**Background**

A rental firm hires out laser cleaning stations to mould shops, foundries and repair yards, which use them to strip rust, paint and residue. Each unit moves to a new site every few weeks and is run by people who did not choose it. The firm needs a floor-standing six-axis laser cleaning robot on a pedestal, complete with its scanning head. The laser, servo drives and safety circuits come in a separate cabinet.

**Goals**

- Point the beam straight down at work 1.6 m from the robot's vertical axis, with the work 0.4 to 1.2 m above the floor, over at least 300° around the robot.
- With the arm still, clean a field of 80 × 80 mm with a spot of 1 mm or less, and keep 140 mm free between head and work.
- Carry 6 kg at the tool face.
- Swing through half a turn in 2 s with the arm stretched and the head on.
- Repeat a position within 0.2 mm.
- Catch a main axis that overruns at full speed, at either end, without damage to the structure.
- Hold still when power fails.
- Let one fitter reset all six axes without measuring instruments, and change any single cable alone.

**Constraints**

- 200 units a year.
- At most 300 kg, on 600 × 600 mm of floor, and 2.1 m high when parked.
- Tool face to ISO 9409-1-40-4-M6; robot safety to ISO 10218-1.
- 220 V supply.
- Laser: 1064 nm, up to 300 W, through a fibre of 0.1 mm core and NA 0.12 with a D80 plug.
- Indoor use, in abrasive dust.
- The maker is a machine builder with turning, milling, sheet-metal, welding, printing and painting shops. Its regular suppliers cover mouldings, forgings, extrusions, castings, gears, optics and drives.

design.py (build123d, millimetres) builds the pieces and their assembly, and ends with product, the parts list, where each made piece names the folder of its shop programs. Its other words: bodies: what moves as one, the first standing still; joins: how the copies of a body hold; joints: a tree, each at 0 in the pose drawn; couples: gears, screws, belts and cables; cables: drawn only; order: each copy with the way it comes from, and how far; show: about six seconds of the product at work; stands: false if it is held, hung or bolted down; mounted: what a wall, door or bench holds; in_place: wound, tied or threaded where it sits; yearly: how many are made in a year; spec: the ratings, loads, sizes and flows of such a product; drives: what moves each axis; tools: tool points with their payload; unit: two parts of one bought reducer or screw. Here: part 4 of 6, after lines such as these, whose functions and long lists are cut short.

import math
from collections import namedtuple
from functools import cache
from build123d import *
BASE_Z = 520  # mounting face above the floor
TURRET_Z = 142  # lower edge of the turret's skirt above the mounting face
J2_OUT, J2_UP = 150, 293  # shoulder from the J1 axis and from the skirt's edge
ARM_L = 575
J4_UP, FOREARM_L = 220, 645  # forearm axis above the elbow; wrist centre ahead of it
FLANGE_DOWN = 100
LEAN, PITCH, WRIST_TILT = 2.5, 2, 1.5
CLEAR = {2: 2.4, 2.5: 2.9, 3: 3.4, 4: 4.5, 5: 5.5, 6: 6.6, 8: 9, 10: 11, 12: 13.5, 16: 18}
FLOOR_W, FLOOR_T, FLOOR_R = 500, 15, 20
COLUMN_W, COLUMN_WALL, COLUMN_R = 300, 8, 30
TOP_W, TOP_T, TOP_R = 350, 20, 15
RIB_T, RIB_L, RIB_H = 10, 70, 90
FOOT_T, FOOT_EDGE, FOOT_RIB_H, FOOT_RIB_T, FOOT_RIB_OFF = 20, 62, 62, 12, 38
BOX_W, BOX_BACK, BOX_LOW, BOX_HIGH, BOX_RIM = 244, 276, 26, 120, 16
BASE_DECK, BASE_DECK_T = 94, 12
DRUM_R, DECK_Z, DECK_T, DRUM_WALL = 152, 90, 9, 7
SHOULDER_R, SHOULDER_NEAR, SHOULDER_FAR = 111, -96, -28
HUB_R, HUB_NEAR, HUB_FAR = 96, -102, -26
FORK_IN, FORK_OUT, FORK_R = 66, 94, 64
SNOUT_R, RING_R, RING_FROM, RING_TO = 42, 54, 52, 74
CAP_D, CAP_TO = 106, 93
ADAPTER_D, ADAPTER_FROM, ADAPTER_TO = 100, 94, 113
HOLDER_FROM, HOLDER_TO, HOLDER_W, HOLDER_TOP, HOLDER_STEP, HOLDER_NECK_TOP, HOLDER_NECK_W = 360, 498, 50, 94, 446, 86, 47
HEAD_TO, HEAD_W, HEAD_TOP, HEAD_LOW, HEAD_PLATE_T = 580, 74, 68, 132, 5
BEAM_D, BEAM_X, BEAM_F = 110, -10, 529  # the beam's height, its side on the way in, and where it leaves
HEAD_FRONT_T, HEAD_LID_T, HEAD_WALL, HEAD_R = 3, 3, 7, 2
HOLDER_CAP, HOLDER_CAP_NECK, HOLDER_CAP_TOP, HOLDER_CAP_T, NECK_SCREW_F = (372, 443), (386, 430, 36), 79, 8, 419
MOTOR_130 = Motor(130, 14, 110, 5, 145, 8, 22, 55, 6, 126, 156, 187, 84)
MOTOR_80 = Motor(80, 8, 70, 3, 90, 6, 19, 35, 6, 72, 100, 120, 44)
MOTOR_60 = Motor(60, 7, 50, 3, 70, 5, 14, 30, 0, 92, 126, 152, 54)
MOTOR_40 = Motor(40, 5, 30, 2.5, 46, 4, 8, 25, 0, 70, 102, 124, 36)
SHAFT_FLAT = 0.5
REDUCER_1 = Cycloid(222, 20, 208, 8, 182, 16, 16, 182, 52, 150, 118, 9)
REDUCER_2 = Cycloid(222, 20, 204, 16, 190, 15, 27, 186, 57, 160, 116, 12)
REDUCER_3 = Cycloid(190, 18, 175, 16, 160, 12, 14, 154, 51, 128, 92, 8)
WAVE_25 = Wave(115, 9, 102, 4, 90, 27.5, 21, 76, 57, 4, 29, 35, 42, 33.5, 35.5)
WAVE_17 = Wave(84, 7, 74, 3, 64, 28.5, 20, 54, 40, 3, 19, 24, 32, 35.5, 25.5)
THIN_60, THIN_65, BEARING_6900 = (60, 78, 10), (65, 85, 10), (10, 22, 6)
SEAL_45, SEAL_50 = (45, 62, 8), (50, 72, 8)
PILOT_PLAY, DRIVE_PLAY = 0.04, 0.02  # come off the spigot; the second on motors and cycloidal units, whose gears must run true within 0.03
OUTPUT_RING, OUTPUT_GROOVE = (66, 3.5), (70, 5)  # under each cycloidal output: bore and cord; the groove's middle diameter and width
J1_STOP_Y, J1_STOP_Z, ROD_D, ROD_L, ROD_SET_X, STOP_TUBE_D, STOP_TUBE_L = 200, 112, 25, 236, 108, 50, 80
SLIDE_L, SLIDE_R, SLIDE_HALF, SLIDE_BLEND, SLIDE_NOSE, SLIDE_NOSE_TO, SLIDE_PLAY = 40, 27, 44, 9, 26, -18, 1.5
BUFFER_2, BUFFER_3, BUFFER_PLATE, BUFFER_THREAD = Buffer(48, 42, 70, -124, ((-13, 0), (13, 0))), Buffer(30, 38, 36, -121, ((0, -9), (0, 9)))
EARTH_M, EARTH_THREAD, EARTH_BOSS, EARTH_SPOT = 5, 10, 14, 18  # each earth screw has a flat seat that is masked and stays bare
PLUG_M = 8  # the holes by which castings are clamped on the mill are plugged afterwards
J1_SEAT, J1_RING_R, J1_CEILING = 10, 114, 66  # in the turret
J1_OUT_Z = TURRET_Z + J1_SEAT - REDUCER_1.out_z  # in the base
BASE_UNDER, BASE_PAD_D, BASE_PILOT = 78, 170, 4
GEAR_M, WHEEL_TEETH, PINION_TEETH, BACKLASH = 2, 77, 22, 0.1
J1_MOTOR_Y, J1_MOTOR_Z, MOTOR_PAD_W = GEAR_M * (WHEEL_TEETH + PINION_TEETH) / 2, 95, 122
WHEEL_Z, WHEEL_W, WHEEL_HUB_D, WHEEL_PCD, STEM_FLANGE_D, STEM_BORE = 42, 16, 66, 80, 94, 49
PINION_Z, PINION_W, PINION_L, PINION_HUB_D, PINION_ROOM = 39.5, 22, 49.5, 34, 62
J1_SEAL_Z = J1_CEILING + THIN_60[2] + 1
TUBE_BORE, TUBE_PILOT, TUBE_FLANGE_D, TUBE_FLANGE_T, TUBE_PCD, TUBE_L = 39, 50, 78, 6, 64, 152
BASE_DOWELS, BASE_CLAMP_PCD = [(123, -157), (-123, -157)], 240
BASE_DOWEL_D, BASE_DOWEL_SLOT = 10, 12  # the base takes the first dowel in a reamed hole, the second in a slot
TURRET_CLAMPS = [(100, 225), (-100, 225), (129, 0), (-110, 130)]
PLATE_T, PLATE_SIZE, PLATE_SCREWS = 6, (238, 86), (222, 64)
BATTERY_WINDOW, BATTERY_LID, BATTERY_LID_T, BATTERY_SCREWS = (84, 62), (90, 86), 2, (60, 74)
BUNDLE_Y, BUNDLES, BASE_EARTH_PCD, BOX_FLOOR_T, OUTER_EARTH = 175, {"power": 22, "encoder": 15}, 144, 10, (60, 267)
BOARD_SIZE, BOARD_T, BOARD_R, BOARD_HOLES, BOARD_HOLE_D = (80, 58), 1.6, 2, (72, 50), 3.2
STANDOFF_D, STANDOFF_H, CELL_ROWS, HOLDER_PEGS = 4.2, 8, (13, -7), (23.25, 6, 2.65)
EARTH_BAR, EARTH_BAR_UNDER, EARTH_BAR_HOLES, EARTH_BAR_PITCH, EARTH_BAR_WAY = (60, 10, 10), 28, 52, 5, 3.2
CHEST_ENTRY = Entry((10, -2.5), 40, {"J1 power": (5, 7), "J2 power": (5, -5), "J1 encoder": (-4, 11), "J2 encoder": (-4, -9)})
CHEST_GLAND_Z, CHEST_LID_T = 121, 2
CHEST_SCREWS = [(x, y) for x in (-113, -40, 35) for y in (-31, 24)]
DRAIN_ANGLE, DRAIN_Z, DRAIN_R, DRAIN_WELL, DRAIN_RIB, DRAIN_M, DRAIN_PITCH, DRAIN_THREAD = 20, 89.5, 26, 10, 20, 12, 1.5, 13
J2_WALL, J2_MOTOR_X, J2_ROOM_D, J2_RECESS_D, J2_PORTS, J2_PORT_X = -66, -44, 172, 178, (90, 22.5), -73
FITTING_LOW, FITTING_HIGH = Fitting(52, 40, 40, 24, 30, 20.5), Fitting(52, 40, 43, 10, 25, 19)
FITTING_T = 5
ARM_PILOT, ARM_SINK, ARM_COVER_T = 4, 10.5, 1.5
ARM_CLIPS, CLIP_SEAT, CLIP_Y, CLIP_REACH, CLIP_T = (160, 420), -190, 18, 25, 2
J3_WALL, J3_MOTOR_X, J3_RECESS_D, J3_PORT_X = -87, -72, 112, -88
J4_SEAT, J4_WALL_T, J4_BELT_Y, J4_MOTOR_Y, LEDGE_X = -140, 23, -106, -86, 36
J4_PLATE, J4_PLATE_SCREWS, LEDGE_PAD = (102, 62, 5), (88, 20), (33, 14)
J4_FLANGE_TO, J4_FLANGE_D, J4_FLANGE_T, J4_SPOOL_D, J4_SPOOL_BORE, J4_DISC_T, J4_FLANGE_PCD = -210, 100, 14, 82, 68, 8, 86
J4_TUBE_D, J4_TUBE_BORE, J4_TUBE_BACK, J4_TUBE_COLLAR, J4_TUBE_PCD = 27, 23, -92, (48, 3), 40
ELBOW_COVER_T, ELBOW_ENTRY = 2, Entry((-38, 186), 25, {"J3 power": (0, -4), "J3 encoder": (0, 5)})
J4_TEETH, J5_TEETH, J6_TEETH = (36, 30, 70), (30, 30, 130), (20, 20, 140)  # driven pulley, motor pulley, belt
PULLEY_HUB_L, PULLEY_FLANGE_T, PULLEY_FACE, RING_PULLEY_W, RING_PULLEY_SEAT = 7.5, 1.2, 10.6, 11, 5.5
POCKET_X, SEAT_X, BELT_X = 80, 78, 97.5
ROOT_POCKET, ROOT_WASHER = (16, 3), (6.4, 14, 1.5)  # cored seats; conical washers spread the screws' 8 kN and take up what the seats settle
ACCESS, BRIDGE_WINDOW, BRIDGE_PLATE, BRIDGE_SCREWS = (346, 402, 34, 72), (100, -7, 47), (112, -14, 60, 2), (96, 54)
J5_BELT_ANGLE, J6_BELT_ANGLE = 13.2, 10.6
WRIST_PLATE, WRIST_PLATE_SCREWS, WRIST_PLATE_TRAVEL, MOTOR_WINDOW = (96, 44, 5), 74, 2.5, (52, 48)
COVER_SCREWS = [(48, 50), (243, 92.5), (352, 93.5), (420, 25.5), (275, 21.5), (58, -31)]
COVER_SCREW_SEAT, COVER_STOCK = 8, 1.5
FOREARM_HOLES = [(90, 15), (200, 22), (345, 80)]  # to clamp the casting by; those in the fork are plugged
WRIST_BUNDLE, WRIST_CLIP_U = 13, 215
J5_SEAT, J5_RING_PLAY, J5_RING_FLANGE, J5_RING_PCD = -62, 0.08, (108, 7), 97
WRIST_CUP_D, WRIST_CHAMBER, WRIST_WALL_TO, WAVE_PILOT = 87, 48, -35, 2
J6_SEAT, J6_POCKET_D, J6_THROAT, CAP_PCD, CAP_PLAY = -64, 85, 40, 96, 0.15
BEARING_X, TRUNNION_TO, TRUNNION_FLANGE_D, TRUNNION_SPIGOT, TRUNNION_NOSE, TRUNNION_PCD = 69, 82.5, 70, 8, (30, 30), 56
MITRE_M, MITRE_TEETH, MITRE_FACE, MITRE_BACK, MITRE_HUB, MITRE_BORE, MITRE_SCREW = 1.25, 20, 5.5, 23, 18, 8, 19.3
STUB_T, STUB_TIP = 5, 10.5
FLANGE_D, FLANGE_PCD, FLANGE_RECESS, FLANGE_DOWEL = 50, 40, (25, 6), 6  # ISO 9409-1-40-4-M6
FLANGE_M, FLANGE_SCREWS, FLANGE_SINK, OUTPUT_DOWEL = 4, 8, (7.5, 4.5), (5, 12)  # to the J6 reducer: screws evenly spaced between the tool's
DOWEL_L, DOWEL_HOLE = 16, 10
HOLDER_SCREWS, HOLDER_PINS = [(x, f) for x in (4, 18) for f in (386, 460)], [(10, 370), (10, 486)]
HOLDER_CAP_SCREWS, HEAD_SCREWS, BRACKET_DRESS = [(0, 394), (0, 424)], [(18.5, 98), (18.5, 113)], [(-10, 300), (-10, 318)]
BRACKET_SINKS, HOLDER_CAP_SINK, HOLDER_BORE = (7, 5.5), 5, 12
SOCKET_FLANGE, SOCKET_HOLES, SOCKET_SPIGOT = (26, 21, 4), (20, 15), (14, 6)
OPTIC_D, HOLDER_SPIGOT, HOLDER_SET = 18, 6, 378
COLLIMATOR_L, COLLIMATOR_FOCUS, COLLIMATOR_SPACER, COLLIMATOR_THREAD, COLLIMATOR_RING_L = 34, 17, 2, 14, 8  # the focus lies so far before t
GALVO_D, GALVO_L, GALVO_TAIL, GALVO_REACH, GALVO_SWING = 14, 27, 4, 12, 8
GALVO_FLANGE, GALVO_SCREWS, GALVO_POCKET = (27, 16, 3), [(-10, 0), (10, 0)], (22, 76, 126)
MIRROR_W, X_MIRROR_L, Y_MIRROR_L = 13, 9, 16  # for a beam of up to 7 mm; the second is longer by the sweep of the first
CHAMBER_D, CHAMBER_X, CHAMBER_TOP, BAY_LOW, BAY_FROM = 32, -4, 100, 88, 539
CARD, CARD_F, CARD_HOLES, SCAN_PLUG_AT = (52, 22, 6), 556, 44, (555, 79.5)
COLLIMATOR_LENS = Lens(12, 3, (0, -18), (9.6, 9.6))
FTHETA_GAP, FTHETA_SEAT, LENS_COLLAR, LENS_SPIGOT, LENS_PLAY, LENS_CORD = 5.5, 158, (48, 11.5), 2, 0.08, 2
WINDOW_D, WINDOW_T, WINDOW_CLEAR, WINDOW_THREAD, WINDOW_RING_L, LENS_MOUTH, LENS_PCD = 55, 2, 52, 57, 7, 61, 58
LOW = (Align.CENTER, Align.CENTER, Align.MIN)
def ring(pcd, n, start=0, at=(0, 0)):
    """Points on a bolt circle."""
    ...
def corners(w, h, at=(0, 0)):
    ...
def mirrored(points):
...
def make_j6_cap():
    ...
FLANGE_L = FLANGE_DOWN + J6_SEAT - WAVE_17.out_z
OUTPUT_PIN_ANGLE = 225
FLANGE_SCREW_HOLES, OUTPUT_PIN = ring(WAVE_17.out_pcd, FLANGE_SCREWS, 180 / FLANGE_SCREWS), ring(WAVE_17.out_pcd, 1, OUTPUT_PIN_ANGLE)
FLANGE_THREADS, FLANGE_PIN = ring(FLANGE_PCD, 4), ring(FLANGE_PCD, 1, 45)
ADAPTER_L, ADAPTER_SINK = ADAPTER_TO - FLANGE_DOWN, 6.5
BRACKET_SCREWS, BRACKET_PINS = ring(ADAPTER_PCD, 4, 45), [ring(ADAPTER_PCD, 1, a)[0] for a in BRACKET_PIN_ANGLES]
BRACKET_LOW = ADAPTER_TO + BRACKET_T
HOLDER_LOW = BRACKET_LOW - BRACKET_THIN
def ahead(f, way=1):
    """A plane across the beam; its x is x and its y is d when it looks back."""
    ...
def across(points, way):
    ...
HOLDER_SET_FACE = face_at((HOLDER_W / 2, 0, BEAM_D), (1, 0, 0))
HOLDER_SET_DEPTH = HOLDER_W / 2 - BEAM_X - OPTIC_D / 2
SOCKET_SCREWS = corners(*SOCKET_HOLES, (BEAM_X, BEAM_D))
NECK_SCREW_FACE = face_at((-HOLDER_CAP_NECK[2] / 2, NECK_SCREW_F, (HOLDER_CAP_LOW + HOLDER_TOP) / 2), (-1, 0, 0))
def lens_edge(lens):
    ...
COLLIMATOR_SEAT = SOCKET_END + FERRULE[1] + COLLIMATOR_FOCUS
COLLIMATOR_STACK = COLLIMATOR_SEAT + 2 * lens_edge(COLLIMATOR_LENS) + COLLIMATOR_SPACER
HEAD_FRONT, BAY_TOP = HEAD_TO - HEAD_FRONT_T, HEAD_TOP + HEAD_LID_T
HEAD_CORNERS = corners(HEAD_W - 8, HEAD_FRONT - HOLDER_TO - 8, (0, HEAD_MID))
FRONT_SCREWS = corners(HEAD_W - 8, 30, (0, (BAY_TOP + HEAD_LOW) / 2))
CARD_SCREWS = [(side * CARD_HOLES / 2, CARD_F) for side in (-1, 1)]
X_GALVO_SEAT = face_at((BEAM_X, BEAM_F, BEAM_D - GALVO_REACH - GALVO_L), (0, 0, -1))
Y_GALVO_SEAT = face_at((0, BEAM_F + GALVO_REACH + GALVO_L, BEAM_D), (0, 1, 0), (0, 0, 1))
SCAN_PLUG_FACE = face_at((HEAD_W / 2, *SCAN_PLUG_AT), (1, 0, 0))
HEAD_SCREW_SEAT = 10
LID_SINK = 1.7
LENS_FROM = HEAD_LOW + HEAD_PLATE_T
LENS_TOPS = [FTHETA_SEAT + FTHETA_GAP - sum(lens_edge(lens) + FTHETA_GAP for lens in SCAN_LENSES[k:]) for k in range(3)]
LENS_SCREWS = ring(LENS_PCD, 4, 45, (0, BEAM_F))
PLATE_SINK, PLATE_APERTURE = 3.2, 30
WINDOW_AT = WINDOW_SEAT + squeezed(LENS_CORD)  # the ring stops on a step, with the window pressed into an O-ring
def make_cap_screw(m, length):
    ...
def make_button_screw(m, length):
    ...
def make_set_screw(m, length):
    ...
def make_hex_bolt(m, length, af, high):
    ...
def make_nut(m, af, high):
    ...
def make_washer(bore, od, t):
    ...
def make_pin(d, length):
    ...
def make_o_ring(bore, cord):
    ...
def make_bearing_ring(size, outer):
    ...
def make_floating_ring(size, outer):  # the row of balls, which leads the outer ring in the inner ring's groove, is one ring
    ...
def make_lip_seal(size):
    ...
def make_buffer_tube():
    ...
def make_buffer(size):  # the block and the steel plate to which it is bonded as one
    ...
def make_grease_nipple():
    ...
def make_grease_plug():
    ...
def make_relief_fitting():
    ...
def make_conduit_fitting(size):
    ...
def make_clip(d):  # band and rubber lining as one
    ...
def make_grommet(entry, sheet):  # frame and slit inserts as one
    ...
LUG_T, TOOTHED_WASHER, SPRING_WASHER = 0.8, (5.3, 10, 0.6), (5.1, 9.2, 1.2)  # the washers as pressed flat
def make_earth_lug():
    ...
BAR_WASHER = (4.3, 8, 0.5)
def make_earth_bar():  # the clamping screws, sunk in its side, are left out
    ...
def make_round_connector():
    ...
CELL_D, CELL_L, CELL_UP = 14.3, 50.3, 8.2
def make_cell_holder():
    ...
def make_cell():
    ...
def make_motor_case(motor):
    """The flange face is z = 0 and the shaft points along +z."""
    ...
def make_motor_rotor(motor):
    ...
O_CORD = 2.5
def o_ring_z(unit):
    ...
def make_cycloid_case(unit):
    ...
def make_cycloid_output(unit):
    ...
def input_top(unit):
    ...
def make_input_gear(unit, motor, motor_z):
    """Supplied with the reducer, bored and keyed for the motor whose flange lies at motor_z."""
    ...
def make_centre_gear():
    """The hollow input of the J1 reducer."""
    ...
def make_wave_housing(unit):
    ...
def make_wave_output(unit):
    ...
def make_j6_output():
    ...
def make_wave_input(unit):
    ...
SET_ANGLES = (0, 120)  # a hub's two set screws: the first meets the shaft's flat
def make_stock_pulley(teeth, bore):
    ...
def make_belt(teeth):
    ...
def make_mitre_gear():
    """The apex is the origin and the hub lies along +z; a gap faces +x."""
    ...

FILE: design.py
@cache
def make_galvo_case():
    """The mirror's middle is the origin; the case lies along -z."""
    (length, width, t), shoulder = GALVO_FLANGE, level(-GALVO_REACH - GALVO_L, -1)
    with BuildPart() as case:
        boss(level(-GALVO_REACH, -1), GALVO_D - PILOT_PLAY, GALVO_L + t + GALVO_TAIL, 0, 0.5)
        prism(centred(length, width, 5), shoulder, t)
        for at in GALVO_SCREWS:
            prism(slot_face(CLEAR[2.5] + 2, CLEAR[2.5], at, 90), shoulder, t, mode=Mode.SUBTRACT)
        sunk(level(-GALVO_REACH), [(0, 0)], 3.06, GALVO_L - 3)
        sunk(level(-GALVO_REACH - 4), [(0, 0)], 6.2, 14)
    return case.part


@cache
def make_galvo_rotor(length):
    """The mirror, of that length along the shaft, faces +x."""
    start, w, h, corner = -GALVO_REACH - 4.05, MIRROR_W / 2, length / 2, 2.5
    with BuildPart() as rotor:
        turned([(0, start - 19), (1.5, start - 19), (1.5, start - 13.9), (3, start - 13.9), (3, start), (1.5, start), (1.5, 0.5 - h), (0, 0.5 - h)])
        side = [(w - corner, -h), (w, corner - h), (w, h - corner), (w - corner, h)]
        prism(outline([*side, *((-y, z) for y, z in side[::-1])]), Plane.YZ, -1.2)
    return rotor.part


CARD_SEAT = 3


@cache
def make_driver_card():
    w, depth, high = CARD
    with BuildPart() as card:
        prism(centred(w, depth, 4), Plane.XY, CARD_SEAT)  # board on its heat spreader
        with Locations((-9, 0, CARD_SEAT), (9, 0, CARD_SEAT)):
            Box(14, 16, high - CARD_SEAT, align=LOW)
        sunk(level(CARD_SEAT), [(x, 0) for x, _ in CARD_SCREWS], CLEAR[2], CARD_SEAT)
    return card.part


@cache
def make_scan_plug():
    with BuildPart() as plug:
        turned([(0, -HEAD_WALL), (6, -HEAD_WALL), (6, 0), (7.2, 0), (7.2, 3), (6, 3), (6, 13), (4.5, 13), (4.5, 4), (0, 4)])
        with Locations(*[(x, y, 4) for x, y in [(0, 0), *ring(3.2, 5), *ring(6.4, 11)]]):
            Cylinder(0.3, 6, align=LOW)
    return plug.part


# ---------------------------------------------------------------- the links as they stand
FLOOR = Location()
BASE = Pos(0, 0, BASE_Z)
TURRET = BASE * Pos(0, 0, TURRET_Z)
ARM = TURRET * Pos(0, -J2_OUT, J2_UP) * Rot(-LEAN, 0, 0)
ELBOW = ARM * Pos(0, 0, ARM_L) * Rot(LEAN + PITCH, 0, 0)
FORE = ELBOW * Pos(0, -FOREARM_L, J4_UP)
WRIST = FORE * Rot(WRIST_TILT, 0, 0)
TOOL = WRIST * Rot(180, 0, 0)
FLIP = Rot(180, 0, 0)


def on(frame, plane, lift=0):
    return frame * plane.location * Pos(0, 0, lift)


def spread(place, points, lift=0):
    return [place * Pos(x, y, lift) for x, y in points]


def set_screws(place, bore, z, length):
    """The tip of one bears on the flat of the shaft, that of the other on its round."""
    return [place * Rot(0, 0, a) * Pos(bore / 2 - sunk_by + length, 0, z) * Rot(0, 90, 0) for a, sunk_by in zip(SET_ANGLES, (SHAFT_FLAT, 0))]


def in_groove(place, cord):
    """An O-ring between this face and the floor of its groove."""
    return place * Pos(0, 0, -squeezed(cord) / 2)


CONNECTOR_PLATE = on(BASE, BOX_FACE)
EARTH_POINTS = [on(frame, plane) for frame, plane in ((BASE, BASE_EARTHS[0]), (BASE, BASE_EARTHS[1]), (ARM, ARM_EARTH))]
EARTH_LUGS = [at * Pos(0, 0, TOOTHED_WASHER[2]) for at in EARTH_POINTS]
BAR = on(CONNECTOR_PLATE, EARTH_BAR_FACE)
LID = CONNECTOR_PLATE * Pos(0, 0, PLATE_T)
BOARD = LID * Pos(0, 0, BATTERY_LID_T - STANDOFF_H) * FLIP
BUNDLE_CLIPS = {kind: on(BASE, face_at((x, y, BOX_LOW + BOX_FLOOR_T), (0, 0, 1), (-x, 0, 0))) for kind, (x, y) in zip(BUNDLES, BASE_CLIPS)}
J1_STOP = on(BASE, ROD_AXIS)
UNIT_1, UNIT_2, UNIT_3, UNIT_4 = on(TURRET, J1_FACE), on(TURRET, J2_FACE), on(ELBOW, J3_FACE), on(ELBOW, J4_FACE)
BACK_STOPS = on(TURRET, J2_BUFFER_SEAT), on(ARM, J3_BUFFER_SEAT)
PORTS = [*(on(TURRET, plane) for plane in TURRET_PORTS), *(on(ELBOW, plane) for plane in ELBOW_PORTS)]  # inlet and vent of J1, J2 and J3
HUB_PORTS = [on(ARM, outer) for _, outer, _ in ARM_HUBS]  # J2 and J3 are drained here
OUTPUT_2, OUTPUT_3 = on(ARM, face_at((SHOULDER_NEAR, 0, 0), (-1, 0, 0))), on(ARM, face_at((HUB_NEAR, 0, ARM_L), (-1, 0, 0)))
OUTPUT_SEATS = on(BASE, level(J1_OUT_Z)), *(on(ARM, inner, -ARM_PILOT) for inner, _, _ in ARM_HUBS)
UNIT_5, UNIT_6 = on(FORE, face_at((J5_SEAT, 0, 0), (1, 0, 0))), on(WRIST, J6_FACE)
OUTPUT_5 = on(WRIST, face_at((J5_SEAT, 0, 0), (1, 0, 0)))
WHEEL = TURRET * Rot(0, 0, 90)
PINION = TURRET * Pos(0, J1_MOTOR_Y, 0) * Rot(0, 0, 180 / PINION_TEETH - 90)
MOTOR_1 = on(TURRET, face_at(J1_MOTOR_FACE.origin, (0, 0, -1), (0, 1, 0)))
MOTOR_2 = on(TURRET, face_at(J2_MOTOR_FACE.origin, (-1, 0, 0), (0, 0, 1)))
MOTOR_3 = on(ELBOW, face_at(J3_MOTOR_FACE.origin, (-1, 0, 0), (0, 0, 1)))
MOTOR_4 = on(ELBOW, face_at((0, J4_MOTOR_Y, J4_MOTOR_Z), (0, -1, 0)))
MOTOR_5, MOTOR_6 = on(FORE, motor_seat(-1)), on(FORE, motor_seat(1)) * Rot(0, 0, 180)
BELT_4 = on(ELBOW, face_at((0, J4_BELT_Y, J4_UP), (0, 1, 0), (0, 0, -1)))
BELT_5, BELT_6 = (on(FORE, motor_seat(side)) * Pos(-belt_line(side)[1], 0, BELT_X - SEAT_X) for side in (-1, 1))
DRIVEN_4, DRIVEN_5, DRIVEN_6 = (belt * Rot(0, 0, pulley_phases(teeth)[0]) for belt, teeth in ((BELT_4, J4_TEETH), (BELT_5, J5_TEETH), (BELT_6, J6_TEETH)))
DRIVER_4, DRIVER_5, DRIVER_6 = (belt * Pos(belt_centres(teeth), 0, 0) * Rot(0, 0, pulley_phases(teeth)[1]) for belt, teeth in ((BELT_4, J4_TEETH), (BELT_5, J5_TEETH), (BELT_6, J6_TEETH)))
STOCK_PULLEY = Pos(0, 0, PULLEY_HUB_L - PULLEY_MID)
PULLEY_4, PULLEY_5, PULLEY_6, CROSS_PULLEY = DRIVER_4 * FLIP * STOCK_PULLEY, DRIVER_5 * STOCK_PULLEY, DRIVER_6 * STOCK_PULLEY, DRIVEN_6 * STOCK_PULLEY
RING_4, RING_5 = DRIVEN_4 * Pos(0, 0, -RING_PULLEY_W / 2 - 0.5), DRIVEN_5 * Pos(0, 0, -RING_PULLEY_W / 2)
CROSS = DRIVEN_6 * Pos(0, 0, -BELT_X)
CROSS_TURN = 90 + J6_BELT_ANGLE + pulley_phases(J6_TEETH)[0] - WRIST_TILT  # from the line of mesh
STUB = TOOL * Rot(0, 0, 180 / MITRE_TEETH - CROSS_TURN)
J4_FLANGE = UNIT_4 * Pos(0, 0, WAVE_25.out_z)
J5_RING = on(FORE, face_at((-SEAT_X, 0, 0), (1, 0, 0)))
TRUNNION = on(WRIST, face_at((0, 0, 0), (1, 0, 0)))
TOOL_FLANGE = TOOL * Pos(0, 0, FLANGE_DOWN - FLANGE_L)
COLLIMATOR = on(TOOL, face_at((BEAM_X, HOLDER_FROM, BEAM_D), (0, 1, 0)))
GALVOS = [on(TOOL, face_at((BEAM_X, BEAM_F, BEAM_D), (0, 0, 1), (1, -1, 0))), on(TOOL, face_at((0, BEAM_F, BEAM_D), (0, -1, 0), (-1, 0, 1)))]
GALVO_SEATS = on(TOOL, X_GALVO_SEAT), on(TOOL, Y_GALVO_SEAT)
LENS = TOOL * Pos(0, BEAM_F, 0)
DRIVER_CARD = on(TOOL, face_at((0, CARD_F, BAY_LOW), (0, 0, -1)))
FITTINGS = on(TURRET, CHEST_FACE), on(ELBOW, GLAND_FACE)
CLIPS = [on(ARM, plane) for plane in CLIP_FACES]

# Where each copy of each piece lies
PLACES = {
    "Floor plate": [FLOOR],
    "Column": [Pos(0, 0, FLOOR_T)],
    "Rib": [Rot(0, 0, a) * on(FLOOR, face_at((COLUMN_WALL - COLUMN_W / 2, -RIB_T / 2, BASE_Z - TOP_T), (0, 1, 0))) for a in range(0, 360, 90)],
    "Top plate": [Pos(0, 0, BASE_Z - TOP_T)],
    "Anchor": spread(FLOOR, ANCHORS),
    "Anchor washer": spread(FLOOR, ANCHORS, FLOOR_T),
    "Anchor nut": spread(FLOOR, ANCHORS, FLOOR_T + 3),
    "Levelling screw": spread(FLOOR, LEVELLERS, 25),
    "Base dowel": spread(BASE, BASE_DOWELS, -15),
    "Base": [BASE],
    "Deck plug": spread(on(BASE, level(BASE_DECK)), BASE_CLAMPS) + spread(on(TURRET, level(DECK_Z)), TURRET_CLAMPS),
    "Base washer": spread(BASE, FEET, FOOT_T),
    "Base bolt": spread(BASE, FEET, FOOT_T + 3),
    "Stop rod": [J1_STOP * Pos(0, 0, -ROD_L / 2)],
    "Stop rod screw": [on(BASE, ROD_SET_FACE, ROD_D / 2 + 10 - SLIDE_R)],
    "Stop slide": [J1_STOP],
    "Waist buffer": [J1_STOP * Pos(0, 0, z) for z in (-SLIDE_L / 2 - STOP_TUBE_L, SLIDE_L / 2)],
    "Drain plug": [on(BASE, DRAIN_FACE, -0.5)],
    "Output O-ring": [in_groove(at, OUTPUT_RING[1]) for at in OUTPUT_SEATS],
    "Power clip": [BUNDLE_CLIPS["power"]],
    "Encoder clip": [BUNDLE_CLIPS["encoder"]],
    "Bundle screw": [at * Pos(0, 0, CLIP_T) for at in BUNDLE_CLIPS.values()],
    "Connector plate": [CONNECTOR_PLATE],
    "Connector plate screw": spread(CONNECTOR_PLATE, corners(*PLATE_SCREWS), PLATE_T),
    "Power connector": spread(CONNECTOR_PLATE, CONNECTORS[:1], PLATE_T),
    "Encoder connector": spread(CONNECTOR_PLATE * Pos(*CONNECTORS[1]) * Rot(0, 0, 90), [(0, 0)], PLATE_T),
    "Connector screw": spread(CONNECTOR_PLATE, CONNECTOR_SCREWS, PLATE_T + 3),
    "Earth bar": [BAR],
    "Earth bar washer": spread(BAR, EARTH_BAR_SCREWS, EARTH_BAR[2]),
    "Earth bar screw": spread(BAR, EARTH_BAR_SCREWS, EARTH_BAR[2] + BAR_WASHER[2]),
    "Earth screw": [at * Pos(0, 0, LUG_T + SPRING_WASHER[2]) for at in EARTH_LUGS],
    "Earth lug": EARTH_LUGS,
    "Toothed washer": EARTH_POINTS,
    "Spring washer": [at * Pos(0, 0, LUG_T) for at in EARTH_LUGS],
    "Battery lid": [LID],
    "Battery lid screw": spread(LID, corners(*BATTERY_SCREWS), BATTERY_LID_T),
    "Standoff": spread(BOARD, corners(*BOARD_HOLES), -STANDOFF_H),
    "Battery board": [BOARD],
    "Board screw": spread(BOARD, corners(*BOARD_HOLES), BOARD_T),
    "Cell holder": spread(BOARD, [(0, y) for y in CELL_ROWS], BOARD_T),
    "Cell": [BOARD * Pos(CELL_L / 2, y, BOARD_T + CELL_UP) * Rot(0, -90, 0) for y in CELL_ROWS],
    "J1 tube": [BASE * Pos(0, 0, BASE_UNDER)],
    "J1 tube O-ring": [BASE * Pos(0, 0, BASE_UNDER + TUBE_GROOVE[1] + TUBE_GROOVE[2] / 2)],
    "J1 tube screw": spread(on(BASE, level(BASE_UNDER, -1)), TUBE_SCREWS, TUBE_FLANGE_T),
    "J1 reducer case": [UNIT_1],
    "J1 reducer output": [UNIT_1],
    "J1 O-ring": [UNIT_1 * Pos(0, 0, o_ring_z(REDUCER_1))],
    "J1 case screw": spread(UNIT_1, case_screws(REDUCER_1), REDUCER_1.flange),
    "J1 output screw": spread(on(BASE, level(BASE_UNDER, -1)), J1_OUTPUT_SCREWS),
    "Turret": [TURRET],
    "J1 reducer input": [WHEEL * J1_FACE.location],
    "J1 wheel": [WHEEL * Pos(0, 0, WHEEL_Z)],
    "J1 wheel screw": spread(WHEEL, WHEEL_SCREWS, WHEEL_Z + WHEEL_W),
    "J1 bearing inner": [TURRET * Pos(0, 0, J1_CEILING)],
    "J1 bearing outer": [TURRET * Pos(0, 0, J1_CEILING)],
    "J1 lip seal": [on(TURRET, level(J1_SEAL_Z + SEAL_45[2], -1))],
    "Main motor": [MOTOR_1, MOTOR_2],
    "Main motor rotor": [PINION * Pos(0, 0, J1_MOTOR_Z) * FLIP, MOTOR_2],
    "J1 motor screw": spread(on(TURRET, J1_MOTOR_FACE), motor_screws(MOTOR_130), MOTOR_130.flange),
    "Motor O-ring": [in_groove(on(TURRET, plane), motor_ring(MOTOR_130)[1]) for plane in (J1_MOTOR_FACE, J2_MOTOR_FACE)],
    "J1 pinion": [PINION * Pos(0, 0, PINION_Z)],
    "Pinion washer": [PINION * Pos(0, 0, PINION_Z) * FLIP],
    "Pinion screw": [PINION * Pos(0, 0, PINION_Z - 3) * FLIP],
    "Chest lid": [on(TURRET, CHEST_TOP)],
    "Chest screw": spread(on(TURRET, CHEST_TOP), CHEST_SCREWS, CHEST_LID_T),

    "Chest grommet": spread(on(TURRET, CHEST_TOP), [CHEST_ENTRY.at], CHEST_LID_T),
    "Lower fitting": [FITTINGS[0]],
    "Lower fitting screw": spread(FITTINGS[0], corners(FITTING_LOW.holes, FITTING_LOW.holes), FITTING_T),
    "J2 reducer case": [UNIT_2],
    "J2 reducer output": [OUTPUT_2],
    "J2 O-ring": [UNIT_2 * Pos(0, 0, o_ring_z(REDUCER_2))],
    "J2 case screw": spread(UNIT_2, case_screws(REDUCER_2), REDUCER_2.flange),
    "J2 reducer input": [MOTOR_2 * Pos(0, 0, J2_MOTOR_X - SHOULDER_NEAR)],
    "J2 input screw": [UNIT_2 * Pos(0, 0, input_top(REDUCER_2))],
    "J2 motor screw": spread(on(TURRET, J2_MOTOR_FACE), motor_screws(MOTOR_130), MOTOR_130.flange),
    "Buffer": [BACK_STOPS[0]],
    "Elbow buffer": [BACK_STOPS[1]],
    "Buffer screw": [p for at, size in zip(BACK_STOPS, (BUFFER_2, BUFFER_3)) for p in spread(at, size.screws, BUFFER_PLATE)],
    "Grease nipple": PORTS[::2],
    "Sealing ring": PORTS[1::2] + HUB_PORTS,
    "Grease plug": [at * Pos(0, 0, PORT_RING_T) for at in (PORTS[1], *HUB_PORTS)],
    "Relief fitting": [at * Pos(0, 0, PORT_RING_T) for at in PORTS[3::2]],
    "Lower arm": [ARM],
    "J2 output screw": spread(on(ARM, ARM_HUBS[0][1]), output_screws(REDUCER_2), -ARM_SINK),
    "J3 output screw": spread(on(ARM, ARM_HUBS[1][1]), output_screws(REDUCER_3), -ARM_SINK),
    "Lower clip": [CLIPS[0]],
    "Upper clip": [CLIPS[1]],
    "Clip screw": [at * Pos(0, 0, CLIP_T) for at in CLIPS],
    "Arm cover": [on(ARM, ARM_BACK)],
    "Arm cover screw": spread(on(ARM, ARM_BACK), ARM_COVER_HOLES, ARM_COVER_T),
    "J3 reducer case": [UNIT_3],
    "J3 reducer output": [OUTPUT_3],
    "J3 O-ring": [UNIT_3 * Pos(0, 0, o_ring_z(REDUCER_3))],
    "J3 case screw": spread(UNIT_3, case_screws(REDUCER_3), REDUCER_3.flange),
    "Elbow": [ELBOW],
    "J3 reducer input": [MOTOR_3 * Pos(0, 0, J3_MOTOR_X - HUB_NEAR)],
    "J3 input screw": [UNIT_3 * Pos(0, 0, input_top(REDUCER_3))],
    "J3 motor": [MOTOR_3],
    "J3 motor rotor": [MOTOR_3],
    "J3 motor screw": spread(on(ELBOW, J3_MOTOR_FACE), motor_screws(MOTOR_80), MOTOR_80.flange),
    "J3 motor O-ring": [in_groove(on(ELBOW, J3_MOTOR_FACE), motor_ring(MOTOR_80)[1])],
    "Upper fitting": [FITTINGS[1]],
    "Upper fitting screw": spread(FITTINGS[1], corners(FITTING_HIGH.holes, FITTING_HIGH.holes), FITTING_T),
    "J4 reducer housing": [UNIT_4],
    "J4 reducer output": [UNIT_4],
    "J4 reducer input": [RING_4 * Pos(0, 0, RING_PULLEY_SEAT - WAVE_25.in_z) * FLIP],
    "J4 housing screw": spread(UNIT_4, ring(WAVE_25.pcd, 12), WAVE_25.flange),
    "J4 pulley": [RING_4],
    "J4 pulley screw": spread(RING_4, ring(WAVE_25.in_pcd, 6), RING_PULLEY_W),
    "J4 motor plate": [MOTOR_4],
    "J4 motor": [MOTOR_4],
    "J4 motor rotor": [DRIVER_4 * Pos(0, 0, J4_MOTOR_Y - J4_BELT_Y) * FLIP],
    "J4 motor screw": spread(MOTOR_4 * FLIP, motor_screws(MOTOR_60), MOTOR_60.flange),
    "J4 plate screw": spread(on(ELBOW, LEDGE_FACE), corners(*J4_PLATE_SCREWS), J4_PLATE[2]),
    "J4 motor pulley": [PULLEY_4],
    "J4 belt": [BELT_4],
    "Elbow cover": [on(ELBOW, ELBOW_REAR)],
    "Elbow cover screw": spread(on(ELBOW, ELBOW_REAR), ELBOW_COVER_SCREWS, ELBOW_COVER_T),
    "Elbow grommet": spread(on(ELBOW, ELBOW_REAR), [ELBOW_ENTRY.at], ELBOW_COVER_T),
    "Motor gasket": spread(on(ELBOW, ELBOW_REAR), [(0, J4_MOTOR_Z)], ELBOW_COVER_T),
    "J4 flange": [J4_FLANGE],
    "J4 flange screw": spread(J4_FLANGE, ring(WAVE_25.out_pcd, 12), J4_DISC_T),
    "J4 tube": [J4_FLANGE * Pos(0, 0, J4_DISC_T)],
    "J4 tube screw": spread(J4_FLANGE, J4_TUBE_SCREWS, J4_DISC_T + J4_TUBE_COLLAR[1]),
    "Forearm": [FORE],
    "Forearm dowel": spread(J4_FLANGE, ROOT_PIN, J4_FLANGE_L - DOWEL_L / 2),
    "Forearm washer": spread(on(FORE, ROOT_INSIDE), ROOT_SCREWS, -ROOT_POCKET[1]),
    "Forearm screw": spread(on(FORE, ROOT_INSIDE), ROOT_SCREWS, ROOT_WASHER[2] - ROOT_POCKET[1]),
    "Fork plug": [p for side in (-1, 1) for p in spread(on(FORE, fork_face(side, POCKET_X)), fork_points(side, FOREARM_HOLES[:1]))],
    "Wrist clip": [on(FORE, WRIST_CLIP_FACE)],
    "Wrist clip screw": [on(FORE, WRIST_CLIP_FACE, CLIP_T)],
    "Bridge plate": [on(FORE, BRIDGE_FACE)],
    "Bridge screw": spread(on(FORE, BRIDGE_FACE), BRIDGE_PLATE_HOLES, BRIDGE_PLATE[3]),
    "Wrist motor plate": [MOTOR_5, MOTOR_6],
    "Wrist motor": [MOTOR_5, MOTOR_6],
    "Wrist motor rotor": [at * Pos(0, 0, SEAT_X - BELT_X) for at in (DRIVER_5, DRIVER_6)],
    "Wrist motor screw": [p for at in (MOTOR_5, MOTOR_6) for p in spread(at * FLIP, mirrored(motor_screws(MOTOR_40)), MOTOR_40.flange)],
    "Wrist plate screw": [p for at in (MOTOR_5, MOTOR_6) for p in spread(at, WRIST_PLATE_HOLES, WRIST_PLATE[2])],
    "J5 motor pulley": [PULLEY_5],
    "J6 motor pulley": [PULLEY_6],
    "Cross pulley": [CROSS_PULLEY],
    "Pulley set screw": [p for at, bore in ((PULLEY_4, 14), (PULLEY_5, 8), (PULLEY_6, 8), (CROSS_PULLEY, 10)) for p in set_screws(at, bore, -PULLEY_HUB_L / 2, 5)],
    "J5 belt": [BELT_5],
    "J6 belt": [BELT_6],
    "Near cover": [FORE],
    "Far cover": [FORE],
    "Near cover screw": spread(on(FORE, fork_face(-1, FORK_OUT)), fork_points(-1, COVER_SCREWS), COVER_SCREW_SEAT),
    "Far cover screw": spread(on(FORE, fork_face(1, FORK_OUT)), fork_points(1, COVER_SCREWS), COVER_SCREW_SEAT),
    "J5 ring": [J5_RING],
    "J5 ring screw": spread(J5_RING * FLIP, ring(J5_RING_PCD, 6), J5_RING_FLANGE[1]),
    "J5 reducer housing": [UNIT_5],
    "J5 reducer output": [OUTPUT_5],
    "J5 reducer input": [RING_5 * Pos(0, 0, RING_PULLEY_SEAT - WAVE_17.in_z) * FLIP],
    "J5 housing screw": spread(UNIT_5, ring(WAVE_17.pcd, 12), WAVE_17.flange),
    "J5 pulley": [RING_5],
    "J5 pulley screw": spread(RING_5, ring(WAVE_17.in_pcd, 6), RING_PULLEY_W),
    "Wrist": [WRIST],
    "J5 output screw": spread(TRUNNION, ring(WAVE_17.out_pcd, 12), WRIST_WALL_TO),
    "Trunnion": [TRUNNION],
    "Trunnion screw": spread(TRUNNION, TRUNNION_SCREWS, TRUNNION_TO),
    "Fork bearing inner": [TRUNNION * Pos(0, 0, BEARING_X)],
    "Fork bearing outer": [TRUNNION * Pos(0, 0, BEARING_X)],
    "Cross shaft": [CROSS],
    "Cross bearing inner": [TRUNNION * Pos(0, 0, x) for x in (TRUNNION_NOSE[1], TRUNNION_TO - BEARING_6900[2])],
    "Cross bearing outer": [TRUNNION * Pos(0, 0, x) for x in (TRUNNION_NOSE[1], TRUNNION_TO - BEARING_6900[2])],
    "Shim": [TRUNNION * Pos(0, 0, TRUNNION_TO)],
    "Mitre gear": [CROSS, STUB],
    "Mitre set screw": [p for at in (CROSS, STUB) for p in set_screws(at, MITRE_BORE, MITRE_SCREW, 5)],
    "J6 reducer housing": [UNIT_6],
    "J6 reducer output": [UNIT_6],
    "J6 reducer input": [STUB * Rot(0, 0, 30) * Pos(0, 0, -J6_SEAT)],
    "J6 housing screw": spread(UNIT_6, ring(WAVE_17.pcd, 12), WAVE_17.flange),
    "Gear stub": [STUB],
    "Stub screw": spread(STUB * FLIP, ring(WAVE_17.in_pcd, 6, 30), STUB_T - STUB_SEAT),
    "J6 cap": [TOOL * Pos(0, 0, RING_TO)],
    "J6 cap screw": spread(TOOL, CAP_SCREWS, CAP_TO - CAP_SINK),
    "J6 lip seal": [on(TOOL, level(CAP_TO, -1))],
    "Tool flange": [TOOL_FLANGE],
    "Tool flange screw": spread(TOOL, FLANGE_SCREW_HOLES, FLANGE_DOWN - FLANGE_SINK[1]),
    "Output dowel": [at * Rot(0, 0, OUTPUT_PIN_ANGLE) for at in spread(TOOL_FLANGE, OUTPUT_PIN, -OUTPUT_DOWEL[1] / 2)],  # its lands lie along the pitch circle
    "Tool dowel": spread(TOOL, FLANGE_PIN, FLANGE_DOWN - 8) + spread(TOOL, BRACKET_PINS, ADAPTER_TO - 10) + spread(TOOL, HOLDER_PINS, HOLDER_LOW - DOWEL_L / 2),
    "Adapter": [TOOL * Pos(0, 0, FLANGE_DOWN)],
    "Adapter screw": spread(TOOL, FLANGE_THREADS, ADAPTER_TO - ADAPTER_SINK),
    "Bracket": [TOOL],
    "Bracket screw": spread(TOOL, BRACKET_SCREWS, BRACKET_LOW - BRACKET_SINKS[0]),
    "Holder": [TOOL],
    "Holder screw": spread(TOOL, HOLDER_SCREWS, BRACKET_LOW - BRACKET_SINKS[1]),
    "Holder cap": [TOOL],
    "Holder cap screw": spread(on(TOOL, level(HOLDER_CAP_TOP, -1)), mirrored(HOLDER_CAP_SCREWS), -HOLDER_CAP_SINK),
    "Neck screw": [on(TOOL, NECK_SCREW_FACE)],
    "Fibre socket": [COLLIMATOR],
    "Socket screw": spread(on(TOOL, ahead(HOLDER_FROM, -1)), SOCKET_SCREWS, SOCKET_FLANGE[2]),
    "Collimator barrel": [COLLIMATOR],
    "Collimator lens": [COLLIMATOR * Pos(0, 0, COLLIMATOR_SEAT + k * (lens_edge(COLLIMATOR_LENS) + COLLIMATOR_SPACER)) for k in (0, 1)],
    "Collimator spacer": [COLLIMATOR * Pos(0, 0, COLLIMATOR_SEAT + lens_edge(COLLIMATOR_LENS))],
    "Collimator ring": [COLLIMATOR * Pos(0, 0, COLLIMATOR_STACK)],
    "Holder set screw": spread(on(TOOL, HOLDER_SET_FACE), [(HOLDER_SET, 0)], 10 - HOLDER_SET_DEPTH),
    "Scan housing": [TOOL],
    "Head screw": spread(on(TOOL, ahead(HOLDER_TO)), across(HEAD_SCREWS, 1), HEAD_SCREW_SEAT),
    "Galvanometer": [seat * FLIP * Pos(0, 0, GALVO_REACH + GALVO_L) for seat in GALVO_SEATS],
    "Mirror": GALVOS[:1],
    "Long mirror": GALVOS[1:],
    "Galvanometer screw": [p for seat in GALVO_SEATS for p in spread(seat, GALVO_SCREWS, GALVO_FLANGE[2])],
    "Driver card": [DRIVER_CARD],
    "Card screw": spread(DRIVER_CARD, [(x, 0) for x, _ in CARD_SCREWS], CARD_SEAT),
    "Scanner plug": [on(TOOL, SCAN_PLUG_FACE)],
    "Head lid": [TOOL],
    "Head lid screw": spread(on(TOOL, level(HEAD_TOP, -1)), mirrored(HEAD_CORNERS), -LID_SINK),
    "Head front": [on(TOOL, ahead(HEAD_FRONT))],
    "Head front screw": spread(on(TOOL, ahead(HEAD_TO)), across(FRONT_SCREWS, 1), -LID_SINK),
    "Lens plate": [TOOL],
    "Lens plate screw": spread(TOOL, HEAD_CORNERS, LENS_FROM - PLATE_SINK),
    "Lens barrel": [LENS],
    "Lens barrel screw": spread(on(TOOL, level(HEAD_LOW, -1)), mirrored(LENS_SCREWS), -PLATE_SINK),
    "First scan lens": [LENS * Pos(0, 0, LENS_TOPS[0])],
    "Second scan lens": [LENS * Pos(0, 0, LENS_TOPS[1])],
    "Third scan lens": [LENS * Pos(0, 0, LENS_TOPS[2])],
    "Lens spacer": [LENS * Pos(0, 0, LENS_TOPS[2] - FTHETA_GAP)],
    "Small lens spacer": [LENS * Pos(0, 0, LENS_TOPS[1] - FTHETA_GAP)],
    "Lens O-ring": [in_groove(LENS * Pos(0, 0, LENS_TOPS[0]), LENS_CORD)],
    "Window O-ring": [in_groove(LENS * Pos(0, 0, WINDOW_AT), LENS_CORD)],
    "Window": [LENS * Pos(0, 0, WINDOW_AT)],
    "Window ring": [LENS * Pos(0, 0, WINDOW_AT + WINDOW_T)],
}

if __name__ == "__main__":
    assembly = Compound(children=[
        *[at * make_floor_plate() for at in PLACES["Floor plate"]],  # Floor plate
        *[at * make_column() for at in PLACES["Column"]],  # Column
        *[at * make_rib() for at in PLACES["Rib"]],  # Rib
        *[at * make_top_plate() for at in PLACES["Top plate"]],  # Top plate
        *[at * make_pin(16, 38) for at in PLACES["Anchor"]],  # Anchor
        *[at * make_washer(17, 30, 3) for at in PLACES["Anchor washer"]],  # Anchor washer
        *[at * make_nut(16, 24, 14.8) for at in PLACES["Anchor nut"]],  # Anchor nut
        *[at * make_hex_bolt(12, 25, 18, 7.5) for at in PLACES["Levelling screw"]],  # Levelling screw
        *[at * make_pin(BASE_DOWEL_D, 30) for at in PLACES["Base dowel"]],  # Base dowel
        *[at * make_base() for at in PLACES["Base"]],  # Base
        *[at * make_set_screw(PLUG_M, 8) for at in PLACES["Deck plug"]],  # Deck plug
        *[at * make_washer(17, 30, 3) for at in PLACES["Base washer"]],  # Base washer
        *[at * make_cap_screw(16, 40) for at in PLACES["Base bolt"]],  # Base bolt
        *[at * make_pin(ROD_D - PILOT_PLAY, ROD_L) for at in PLACES["Stop rod"]],  # Stop rod
        *[at * make_set_screw(6, 10) for at in PLACES["Stop rod screw"]],  # Stop rod screw
        *[at * make_stop_slide() for at in PLACES["Stop slide"]],  # Stop slide
        *[at * make_buffer_tube() for at in PLACES["Waist buffer"]],  # Waist buffer
        *[at * make_set_screw(DRAIN_M, 10) for at in PLACES["Drain plug"]],  # Drain plug
        *[at * make_o_ring(*OUTPUT_RING) for at in PLACES["Output O-ring"]],  # Output O-ring
        *[at * make_clip(BUNDLES["power"]) for at in PLACES["Power clip"]],  # Power clip
        *[at * make_clip(BUNDLES["encoder"]) for at in PLACES["Encoder clip"]],  # Encoder clip
        *[at * make_hex_bolt(6, 12, 10, 4) for at in PLACES["Bundle screw"]],  # Bundle screw
        *[at * make_connector_plate() for at in PLACES["Connector plate"]],  # Connector plate
        *[at * make_cap_screw(5, 16) for at in PLACES["Connector plate screw"]],  # Connector plate screw
        *[at * make_round_connector() for at in PLACES["Power connector"]],  # Power connector
        *[at * make_round_connector() for at in PLACES["Encoder connector"]],  # Encoder connector
        *[at * make_cap_screw(4, 8) for at in PLACES["Connector screw"]],  # Connector screw
        *[at * make_earth_bar() for at in PLACES["Earth bar"]],  # Earth bar
        *[at * make_washer(*BAR_WASHER) for at in PLACES["Earth bar washer"]],  # Earth bar washer
        *[at * make_cap_screw(4, 16) for at in PLACES["Earth bar screw"]],  # Earth bar screw
        *[at * make_button_screw(EARTH_M, 10) for at in PLACES["Earth screw"]],  # Earth screw
        *[at * make_earth_lug() for at in PLACES["Earth lug"]],  # Earth lug
        *[at * make_washer(*TOOTHED_WASHER) for at in PLACES["Toothed washer"]],  # Toothed washer
        *[at * make_washer(*SPRING_WASHER) for at in PLACES["Spring washer"]],  # Spring washer
        *[at * make_battery_lid() for at in PLACES["Battery lid"]],  # Battery lid
        *[at * make_button_screw(4, 6) for at in PLACES["Battery lid screw"]],  # Battery lid screw
        *[at * make_washer(3, STANDOFF_D, STANDOFF_H) for at in PLACES["Standoff"]],  # Standoff
        *[at * make_battery_board() for at in PLACES["Battery board"]],  # Battery board
        *[at * make_button_screw(3, 6) for at in PLACES["Board screw"]],  # Board screw
        *[at * make_cell_holder() for at in PLACES["Cell holder"]],  # Cell holder
        *[at * make_cell() for at in PLACES["Cell"]],  # Cell
        *[at * make_j1_tube() for at in PLACES["J1 tube"]],  # J1 tube
        *[at * make_o_ring(TUBE_GROOVE[0], O_CORD) for at in PLACES["J1 tube O-ring"]],  # J1 tube O-ring
        *[at * make_cap_screw(5, 16) for at in PLACES["J1 tube screw"]],  # J1 tube screw
        *[at * make_cycloid_case(REDUCER_1) for at in PLACES["J1 reducer case"]],  # J1 reducer case
        *[at * make_cycloid_output(REDUCER_1) for at in PLACES["J1 reducer output"]],  # J1 reducer output
        *[at * make_o_ring(REDUCER_1.pilot - 4, O_CORD) for at in PLACES["J1 O-ring"]],  # J1 O-ring
        *[at * make_cap_screw(8, 40) for at in PLACES["J1 case screw"]],  # J1 case screw
        *[at * make_cap_screw(10, 40) for at in PLACES["J1 output screw"]],  # J1 output screw
        *[at * make_turret() for at in PLACES["Turret"]],  # Turret
        *[at * make_centre_gear() for at in PLACES["J1 reducer input"]],  # J1 reducer input
        *[at * make_j1_wheel() for at in PLACES["J1 wheel"]],  # J1 wheel
        *[at * make_cap_screw(5, 25) for at in PLACES["J1 wheel screw"]],  # J1 wheel screw
        *[at * make_floating_ring(THIN_60, False) for at in PLACES["J1 bearing inner"]],  # J1 bearing inner
        *[at * make_floating_ring(THIN_60, True) for at in PLACES["J1 bearing outer"]],  # J1 bearing outer
        *[at * make_lip_seal(SEAL_45) for at in PLACES["J1 lip seal"]],  # J1 lip seal
        *[at * make_motor_case(MOTOR_130) for at in PLACES["Main motor"]],  # Main motor
        *[at * make_motor_rotor(MOTOR_130) for at in PLACES["Main motor rotor"]],  # Main motor rotor
        *[at * make_cap_screw(8, 30) for at in PLACES["J1 motor screw"]],  # J1 motor screw
        *[at * make_o_ring(*motor_ring(MOTOR_130)) for at in PLACES["Motor O-ring"]],  # Motor O-ring
        *[at * make_j1_pinion() for at in PLACES["J1 pinion"]],  # J1 pinion
        *[at * make_washer(9, 28, 3) for at in PLACES["Pinion washer"]],  # Pinion washer
        *[at * make_button_screw(8, 16) for at in PLACES["Pinion screw"]],  # Pinion screw
        *[at * make_chest_lid() for at in PLACES["Chest lid"]],  # Chest lid
        *[at * make_button_screw(4, 8) for at in PLACES["Chest screw"]],  # Chest screw
        *[at * make_grommet(CHEST_ENTRY, CHEST_LID_T) for at in PLACES["Chest grommet"]],  # Chest grommet
        *[at * make_conduit_fitting(FITTING_LOW) for at in PLACES["Lower fitting"]],  # Lower fitting
        *[at * make_cap_screw(5, 12) for at in PLACES["Lower fitting screw"]],  # Lower fitting screw
        *[at * make_cycloid_case(REDUCER_2) for at in PLACES["J2 reducer case"]],  # J2 reducer case
        *[at * make_cycloid_output(REDUCER_2) for at in PLACES["J2 reducer output"]],  # J2 reducer output
        *[at * make_o_ring(REDUCER_2.pilot - 4, O_CORD) for at in PLACES["J2 O-ring"]],  # J2 O-ring
        *[at * make_cap_screw(8, 40) for at in PLACES["J2 case screw"]],  # J2 case screw
        *[at * make_input_gear(REDUCER_2, MOTOR_130, SHOULDER_NEAR - J2_MOTOR_X) for at in PLACES["J2 reducer input"]],  # J2 reducer input
        *[at * make_cap_screw(8, 50) for at in PLACES["J2 input screw"]],  # J2 input screw
        *[at * make_cap_screw(8, 25) for at in PLACES["J2 motor screw"]],  # J2 motor screw
        *[at * make_buffer(BUFFER_2) for at in PLACES["Buffer"]],  # Buffer
        *[at * make_buffer(BUFFER_3) for at in PLACES["Elbow buffer"]],  # Elbow buffer
        *[at * make_cap_screw(6, 12) for at in PLACES["Buffer screw"]],  # Buffer screw
        *[at * make_grease_nipple() for at in PLACES["Grease nipple"]],  # Grease nipple
        *[at * make_washer(8.2, 12, PORT_RING_T) for at in PLACES["Sealing ring"]],  # Sealing ring

        *[at * make_grease_plug() for at in PLACES["Grease plug"]],  # Grease plug
        *[at * make_relief_fitting() for at in PLACES["Relief fitting"]],  # Relief fitting
        *[at * make_lower_arm() for at in PLACES["Lower arm"]],  # Lower arm
        *[at * make_cap_screw(10, 30) for at in PLACES["J2 output screw"]],  # J2 output screw
        *[at * make_cap_screw(10, 30) for at in PLACES["J3 output screw"]],  # J3 output screw
        *[at * make_clip(FITTING_LOW.conduit) for at in PLACES["Lower clip"]],  # Lower clip
        *[at * make_clip(FITTING_HIGH.conduit) for at in PLACES["Upper clip"]],  # Upper clip
        *[at * make_cap_screw(6, 12) for at in PLACES["Clip screw"]],  # Clip screw
        *[at * make_arm_cover() for at in PLACES["Arm cover"]],  # Arm cover
        *[at * make_button_screw(5, 8) for at in PLACES["Arm cover screw"]],  # Arm cover screw
        *[at * make_cycloid_case(REDUCER_3) for at in PLACES["J3 reducer case"]],  # J3 reducer case
        *[at * make_cycloid_output(REDUCER_3) for at in PLACES["J3 reducer output"]],  # J3 reducer output
        *[at * make_o_ring(REDUCER_3.pilot - 4, O_CORD) for at in PLACES["J3 O-ring"]],  # J3 O-ring
        *[at * make_cap_screw(8, 35) for at in PLACES["J3 case screw"]],  # J3 case screw
        *[at * make_elbow() for at in PLACES["Elbow"]],  # Elbow
        *[at * make_input_gear(REDUCER_3, MOTOR_80, HUB_NEAR - J3_MOTOR_X) for at in PLACES["J3 reducer input"]],  # J3 reducer input
        *[at * make_cap_screw(6, 40) for at in PLACES["J3 input screw"]],  # J3 input screw
        *[at * make_motor_case(MOTOR_80) for at in PLACES["J3 motor"]],  # J3 motor
        *[at * make_motor_rotor(MOTOR_80) for at in PLACES["J3 motor rotor"]],  # J3 motor rotor
        *[at * make_cap_screw(6, 16) for at in PLACES["J3 motor screw"]],  # J3 motor screw
        *[at * make_o_ring(*motor_ring(MOTOR_80)) for at in PLACES["J3 motor O-ring"]],  # J3 motor O-ring
        *[at * make_conduit_fitting(FITTING_HIGH) for at in PLACES["Upper fitting"]],  # Upper fitting
        *[at * make_cap_screw(5, 12) for at in PLACES["Upper fitting screw"]],  # Upper fitting screw
        *[at * make_wave_housing(WAVE_25) for at in PLACES["J4 reducer housing"]],  # J4 reducer housing
        *[at * make_wave_output(WAVE_25) for at in PLACES["J4 reducer output"]],  # J4 reducer output
        *[at * make_wave_input(WAVE_25) for at in PLACES["J4 reducer input"]],  # J4 reducer input
        *[at * make_cap_screw(4, 20) for at in PLACES["J4 housing screw"]],  # J4 housing screw
        *[at * make_j4_pulley() for at in PLACES["J4 pulley"]],  # J4 pulley
        *[at * make_cap_screw(3, 10) for at in PLACES["J4 pulley screw"]],  # J4 pulley screw
        *[at * make_j4_motor_plate() for at in PLACES["J4 motor plate"]],  # J4 motor plate
        *[at * make_motor_case(MOTOR_60) for at in PLACES["J4 motor"]],  # J4 motor
        *[at * make_motor_rotor(MOTOR_60) for at in PLACES["J4 motor rotor"]],  # J4 motor rotor
        *[at * make_cap_screw(5, 12) for at in PLACES["J4 motor screw"]],  # J4 motor screw
        *[at * make_cap_screw(5, 16) for at in PLACES["J4 plate screw"]],  # J4 plate screw
        *[at * make_stock_pulley(J4_TEETH[1], 14) for at in PLACES["J4 motor pulley"]],  # J4 motor pulley
        *[at * make_belt(J4_TEETH) for at in PLACES["J4 belt"]],  # J4 belt
        *[at * make_elbow_cover() for at in PLACES["Elbow cover"]],  # Elbow cover
        *[at * make_button_screw(4, 10) for at in PLACES["Elbow cover screw"]],  # Elbow cover screw
        *[at * make_grommet(ELBOW_ENTRY, ELBOW_COVER_T) for at in PLACES["Elbow grommet"]],  # Elbow grommet
        *[at * make_motor_gasket() for at in PLACES["Motor gasket"]],  # Motor gasket
        *[at * make_j4_flange() for at in PLACES["J4 flange"]],  # J4 flange
        *[at * make_cap_screw(4, 16) for at in PLACES["J4 flange screw"]],  # J4 flange screw
        *[at * make_j4_tube() for at in PLACES["J4 tube"]],  # J4 tube
        *[at * make_button_screw(3, 8) for at in PLACES["J4 tube screw"]],  # J4 tube screw
        *[at * make_forearm() for at in PLACES["Forearm"]],  # Forearm
        *[at * make_pin(FLANGE_DOWEL, DOWEL_L) for at in PLACES["Forearm dowel"]],  # Forearm dowel
        *[at * make_washer(*ROOT_WASHER) for at in PLACES["Forearm washer"]],  # Forearm washer
        *[at * make_cap_screw(6, 30) for at in PLACES["Forearm screw"]],  # Forearm screw
        *[at * make_set_screw(8, 10) for at in PLACES["Fork plug"]],  # Fork plug
        *[at * make_clip(WRIST_BUNDLE) for at in PLACES["Wrist clip"]],  # Wrist clip
        *[at * make_cap_screw(6, 16) for at in PLACES["Wrist clip screw"]],  # Wrist clip screw
        *[at * make_bridge_plate() for at in PLACES["Bridge plate"]],  # Bridge plate
        *[at * make_button_screw(4, 8) for at in PLACES["Bridge screw"]],  # Bridge screw
        *[at * make_wrist_motor_plate() for at in PLACES["Wrist motor plate"]],  # Wrist motor plate
        *[at * make_motor_case(MOTOR_40) for at in PLACES["Wrist motor"]],  # Wrist motor
        *[at * make_motor_rotor(MOTOR_40) for at in PLACES["Wrist motor rotor"]],  # Wrist motor rotor
        *[at * make_cap_screw(4, 10) for at in PLACES["Wrist motor screw"]],  # Wrist motor screw
        *[at * make_cap_screw(5, 12) for at in PLACES["Wrist plate screw"]],  # Wrist plate screw
        *[at * make_stock_pulley(J5_TEETH[1], 8) for at in PLACES["J5 motor pulley"]],  # J5 motor pulley
        *[at * make_stock_pulley(J6_TEETH[1], 8) for at in PLACES["J6 motor pulley"]],  # J6 motor pulley
        *[at * make_stock_pulley(J6_TEETH[0], 10) for at in PLACES["Cross pulley"]],  # Cross pulley
        *[at * make_set_screw(4, 5) for at in PLACES["Pulley set screw"]],  # Pulley set screw
        *[at * make_belt(J5_TEETH) for at in PLACES["J5 belt"]],  # J5 belt
        *[at * make_belt(J6_TEETH) for at in PLACES["J6 belt"]],  # J6 belt
        *[at * make_near_cover() for at in PLACES["Near cover"]],  # Near cover
        *[at * make_far_cover() for at in PLACES["Far cover"]],  # Far cover
        *[at * make_cap_screw(4, 16) for at in PLACES["Near cover screw"]],  # Near cover screw
        *[at * make_cap_screw(4, 16) for at in PLACES["Far cover screw"]],  # Far cover screw
        *[at * make_j5_ring() for at in PLACES["J5 ring"]],  # J5 ring
        *[at * make_cap_screw(4, 16) for at in PLACES["J5 ring screw"]],  # J5 ring screw
        *[at * make_wave_housing(WAVE_17) for at in PLACES["J5 reducer housing"]],  # J5 reducer housing
        *[at * make_wave_output(WAVE_17) for at in PLACES["J5 reducer output"]],  # J5 reducer output
        *[at * make_wave_input(WAVE_17) for at in PLACES["J5 reducer input"]],  # J5 reducer input
        *[at * make_cap_screw(3, 16) for at in PLACES["J5 housing screw"]],  # J5 housing screw
        *[at * make_j5_pulley() for at in PLACES["J5 pulley"]],  # J5 pulley
        *[at * make_cap_screw(3, 10) for at in PLACES["J5 pulley screw"]],  # J5 pulley screw
        *[at * make_wrist() for at in PLACES["Wrist"]],  # Wrist
        *[at * make_cap_screw(3, 12) for at in PLACES["J5 output screw"]],  # J5 output screw
        *[at * make_trunnion() for at in PLACES["Trunnion"]],  # Trunnion
        *[at * make_cap_screw(3, 25) for at in PLACES["Trunnion screw"]],  # Trunnion screw
        *[at * make_floating_ring(THIN_65, False) for at in PLACES["Fork bearing inner"]],  # Fork bearing inner
        *[at * make_floating_ring(THIN_65, True) for at in PLACES["Fork bearing outer"]],  # Fork bearing outer
        *[at * make_cross_shaft() for at in PLACES["Cross shaft"]],  # Cross shaft
        *[at * make_bearing_ring(BEARING_6900, False) for at in PLACES["Cross bearing inner"]],  # Cross bearing inner
        *[at * make_bearing_ring(BEARING_6900, True) for at in PLACES["Cross bearing outer"]],  # Cross bearing outer
        *[at * make_washer(10, 16, PULLEY_X - TRUNNION_TO) for at in PLACES["Shim"]],  # Shim
        *[at * make_mitre_gear() for at in PLACES["Mitre gear"]],  # Mitre gear
        *[at * make_set_screw(3, 5) for at in PLACES["Mitre set screw"]],  # Mitre set screw
        *[at * make_wave_housing(WAVE_17) for at in PLACES["J6 reducer housing"]],  # J6 reducer housing
        *[at * make_j6_output() for at in PLACES["J6 reducer output"]],  # J6 reducer output
        *[at * make_wave_input(WAVE_17) for at in PLACES["J6 reducer input"]],  # J6 reducer input
        *[at * make_cap_screw(3, 12) for at in PLACES["J6 housing screw"]],  # J6 housing screw
        *[at * make_gear_stub() for at in PLACES["Gear stub"]],  # Gear stub
        *[at * make_cap_screw(3, 10) for at in PLACES["Stub screw"]],  # Stub screw
        *[at * make_j6_cap() for at in PLACES["J6 cap"]],  # J6 cap
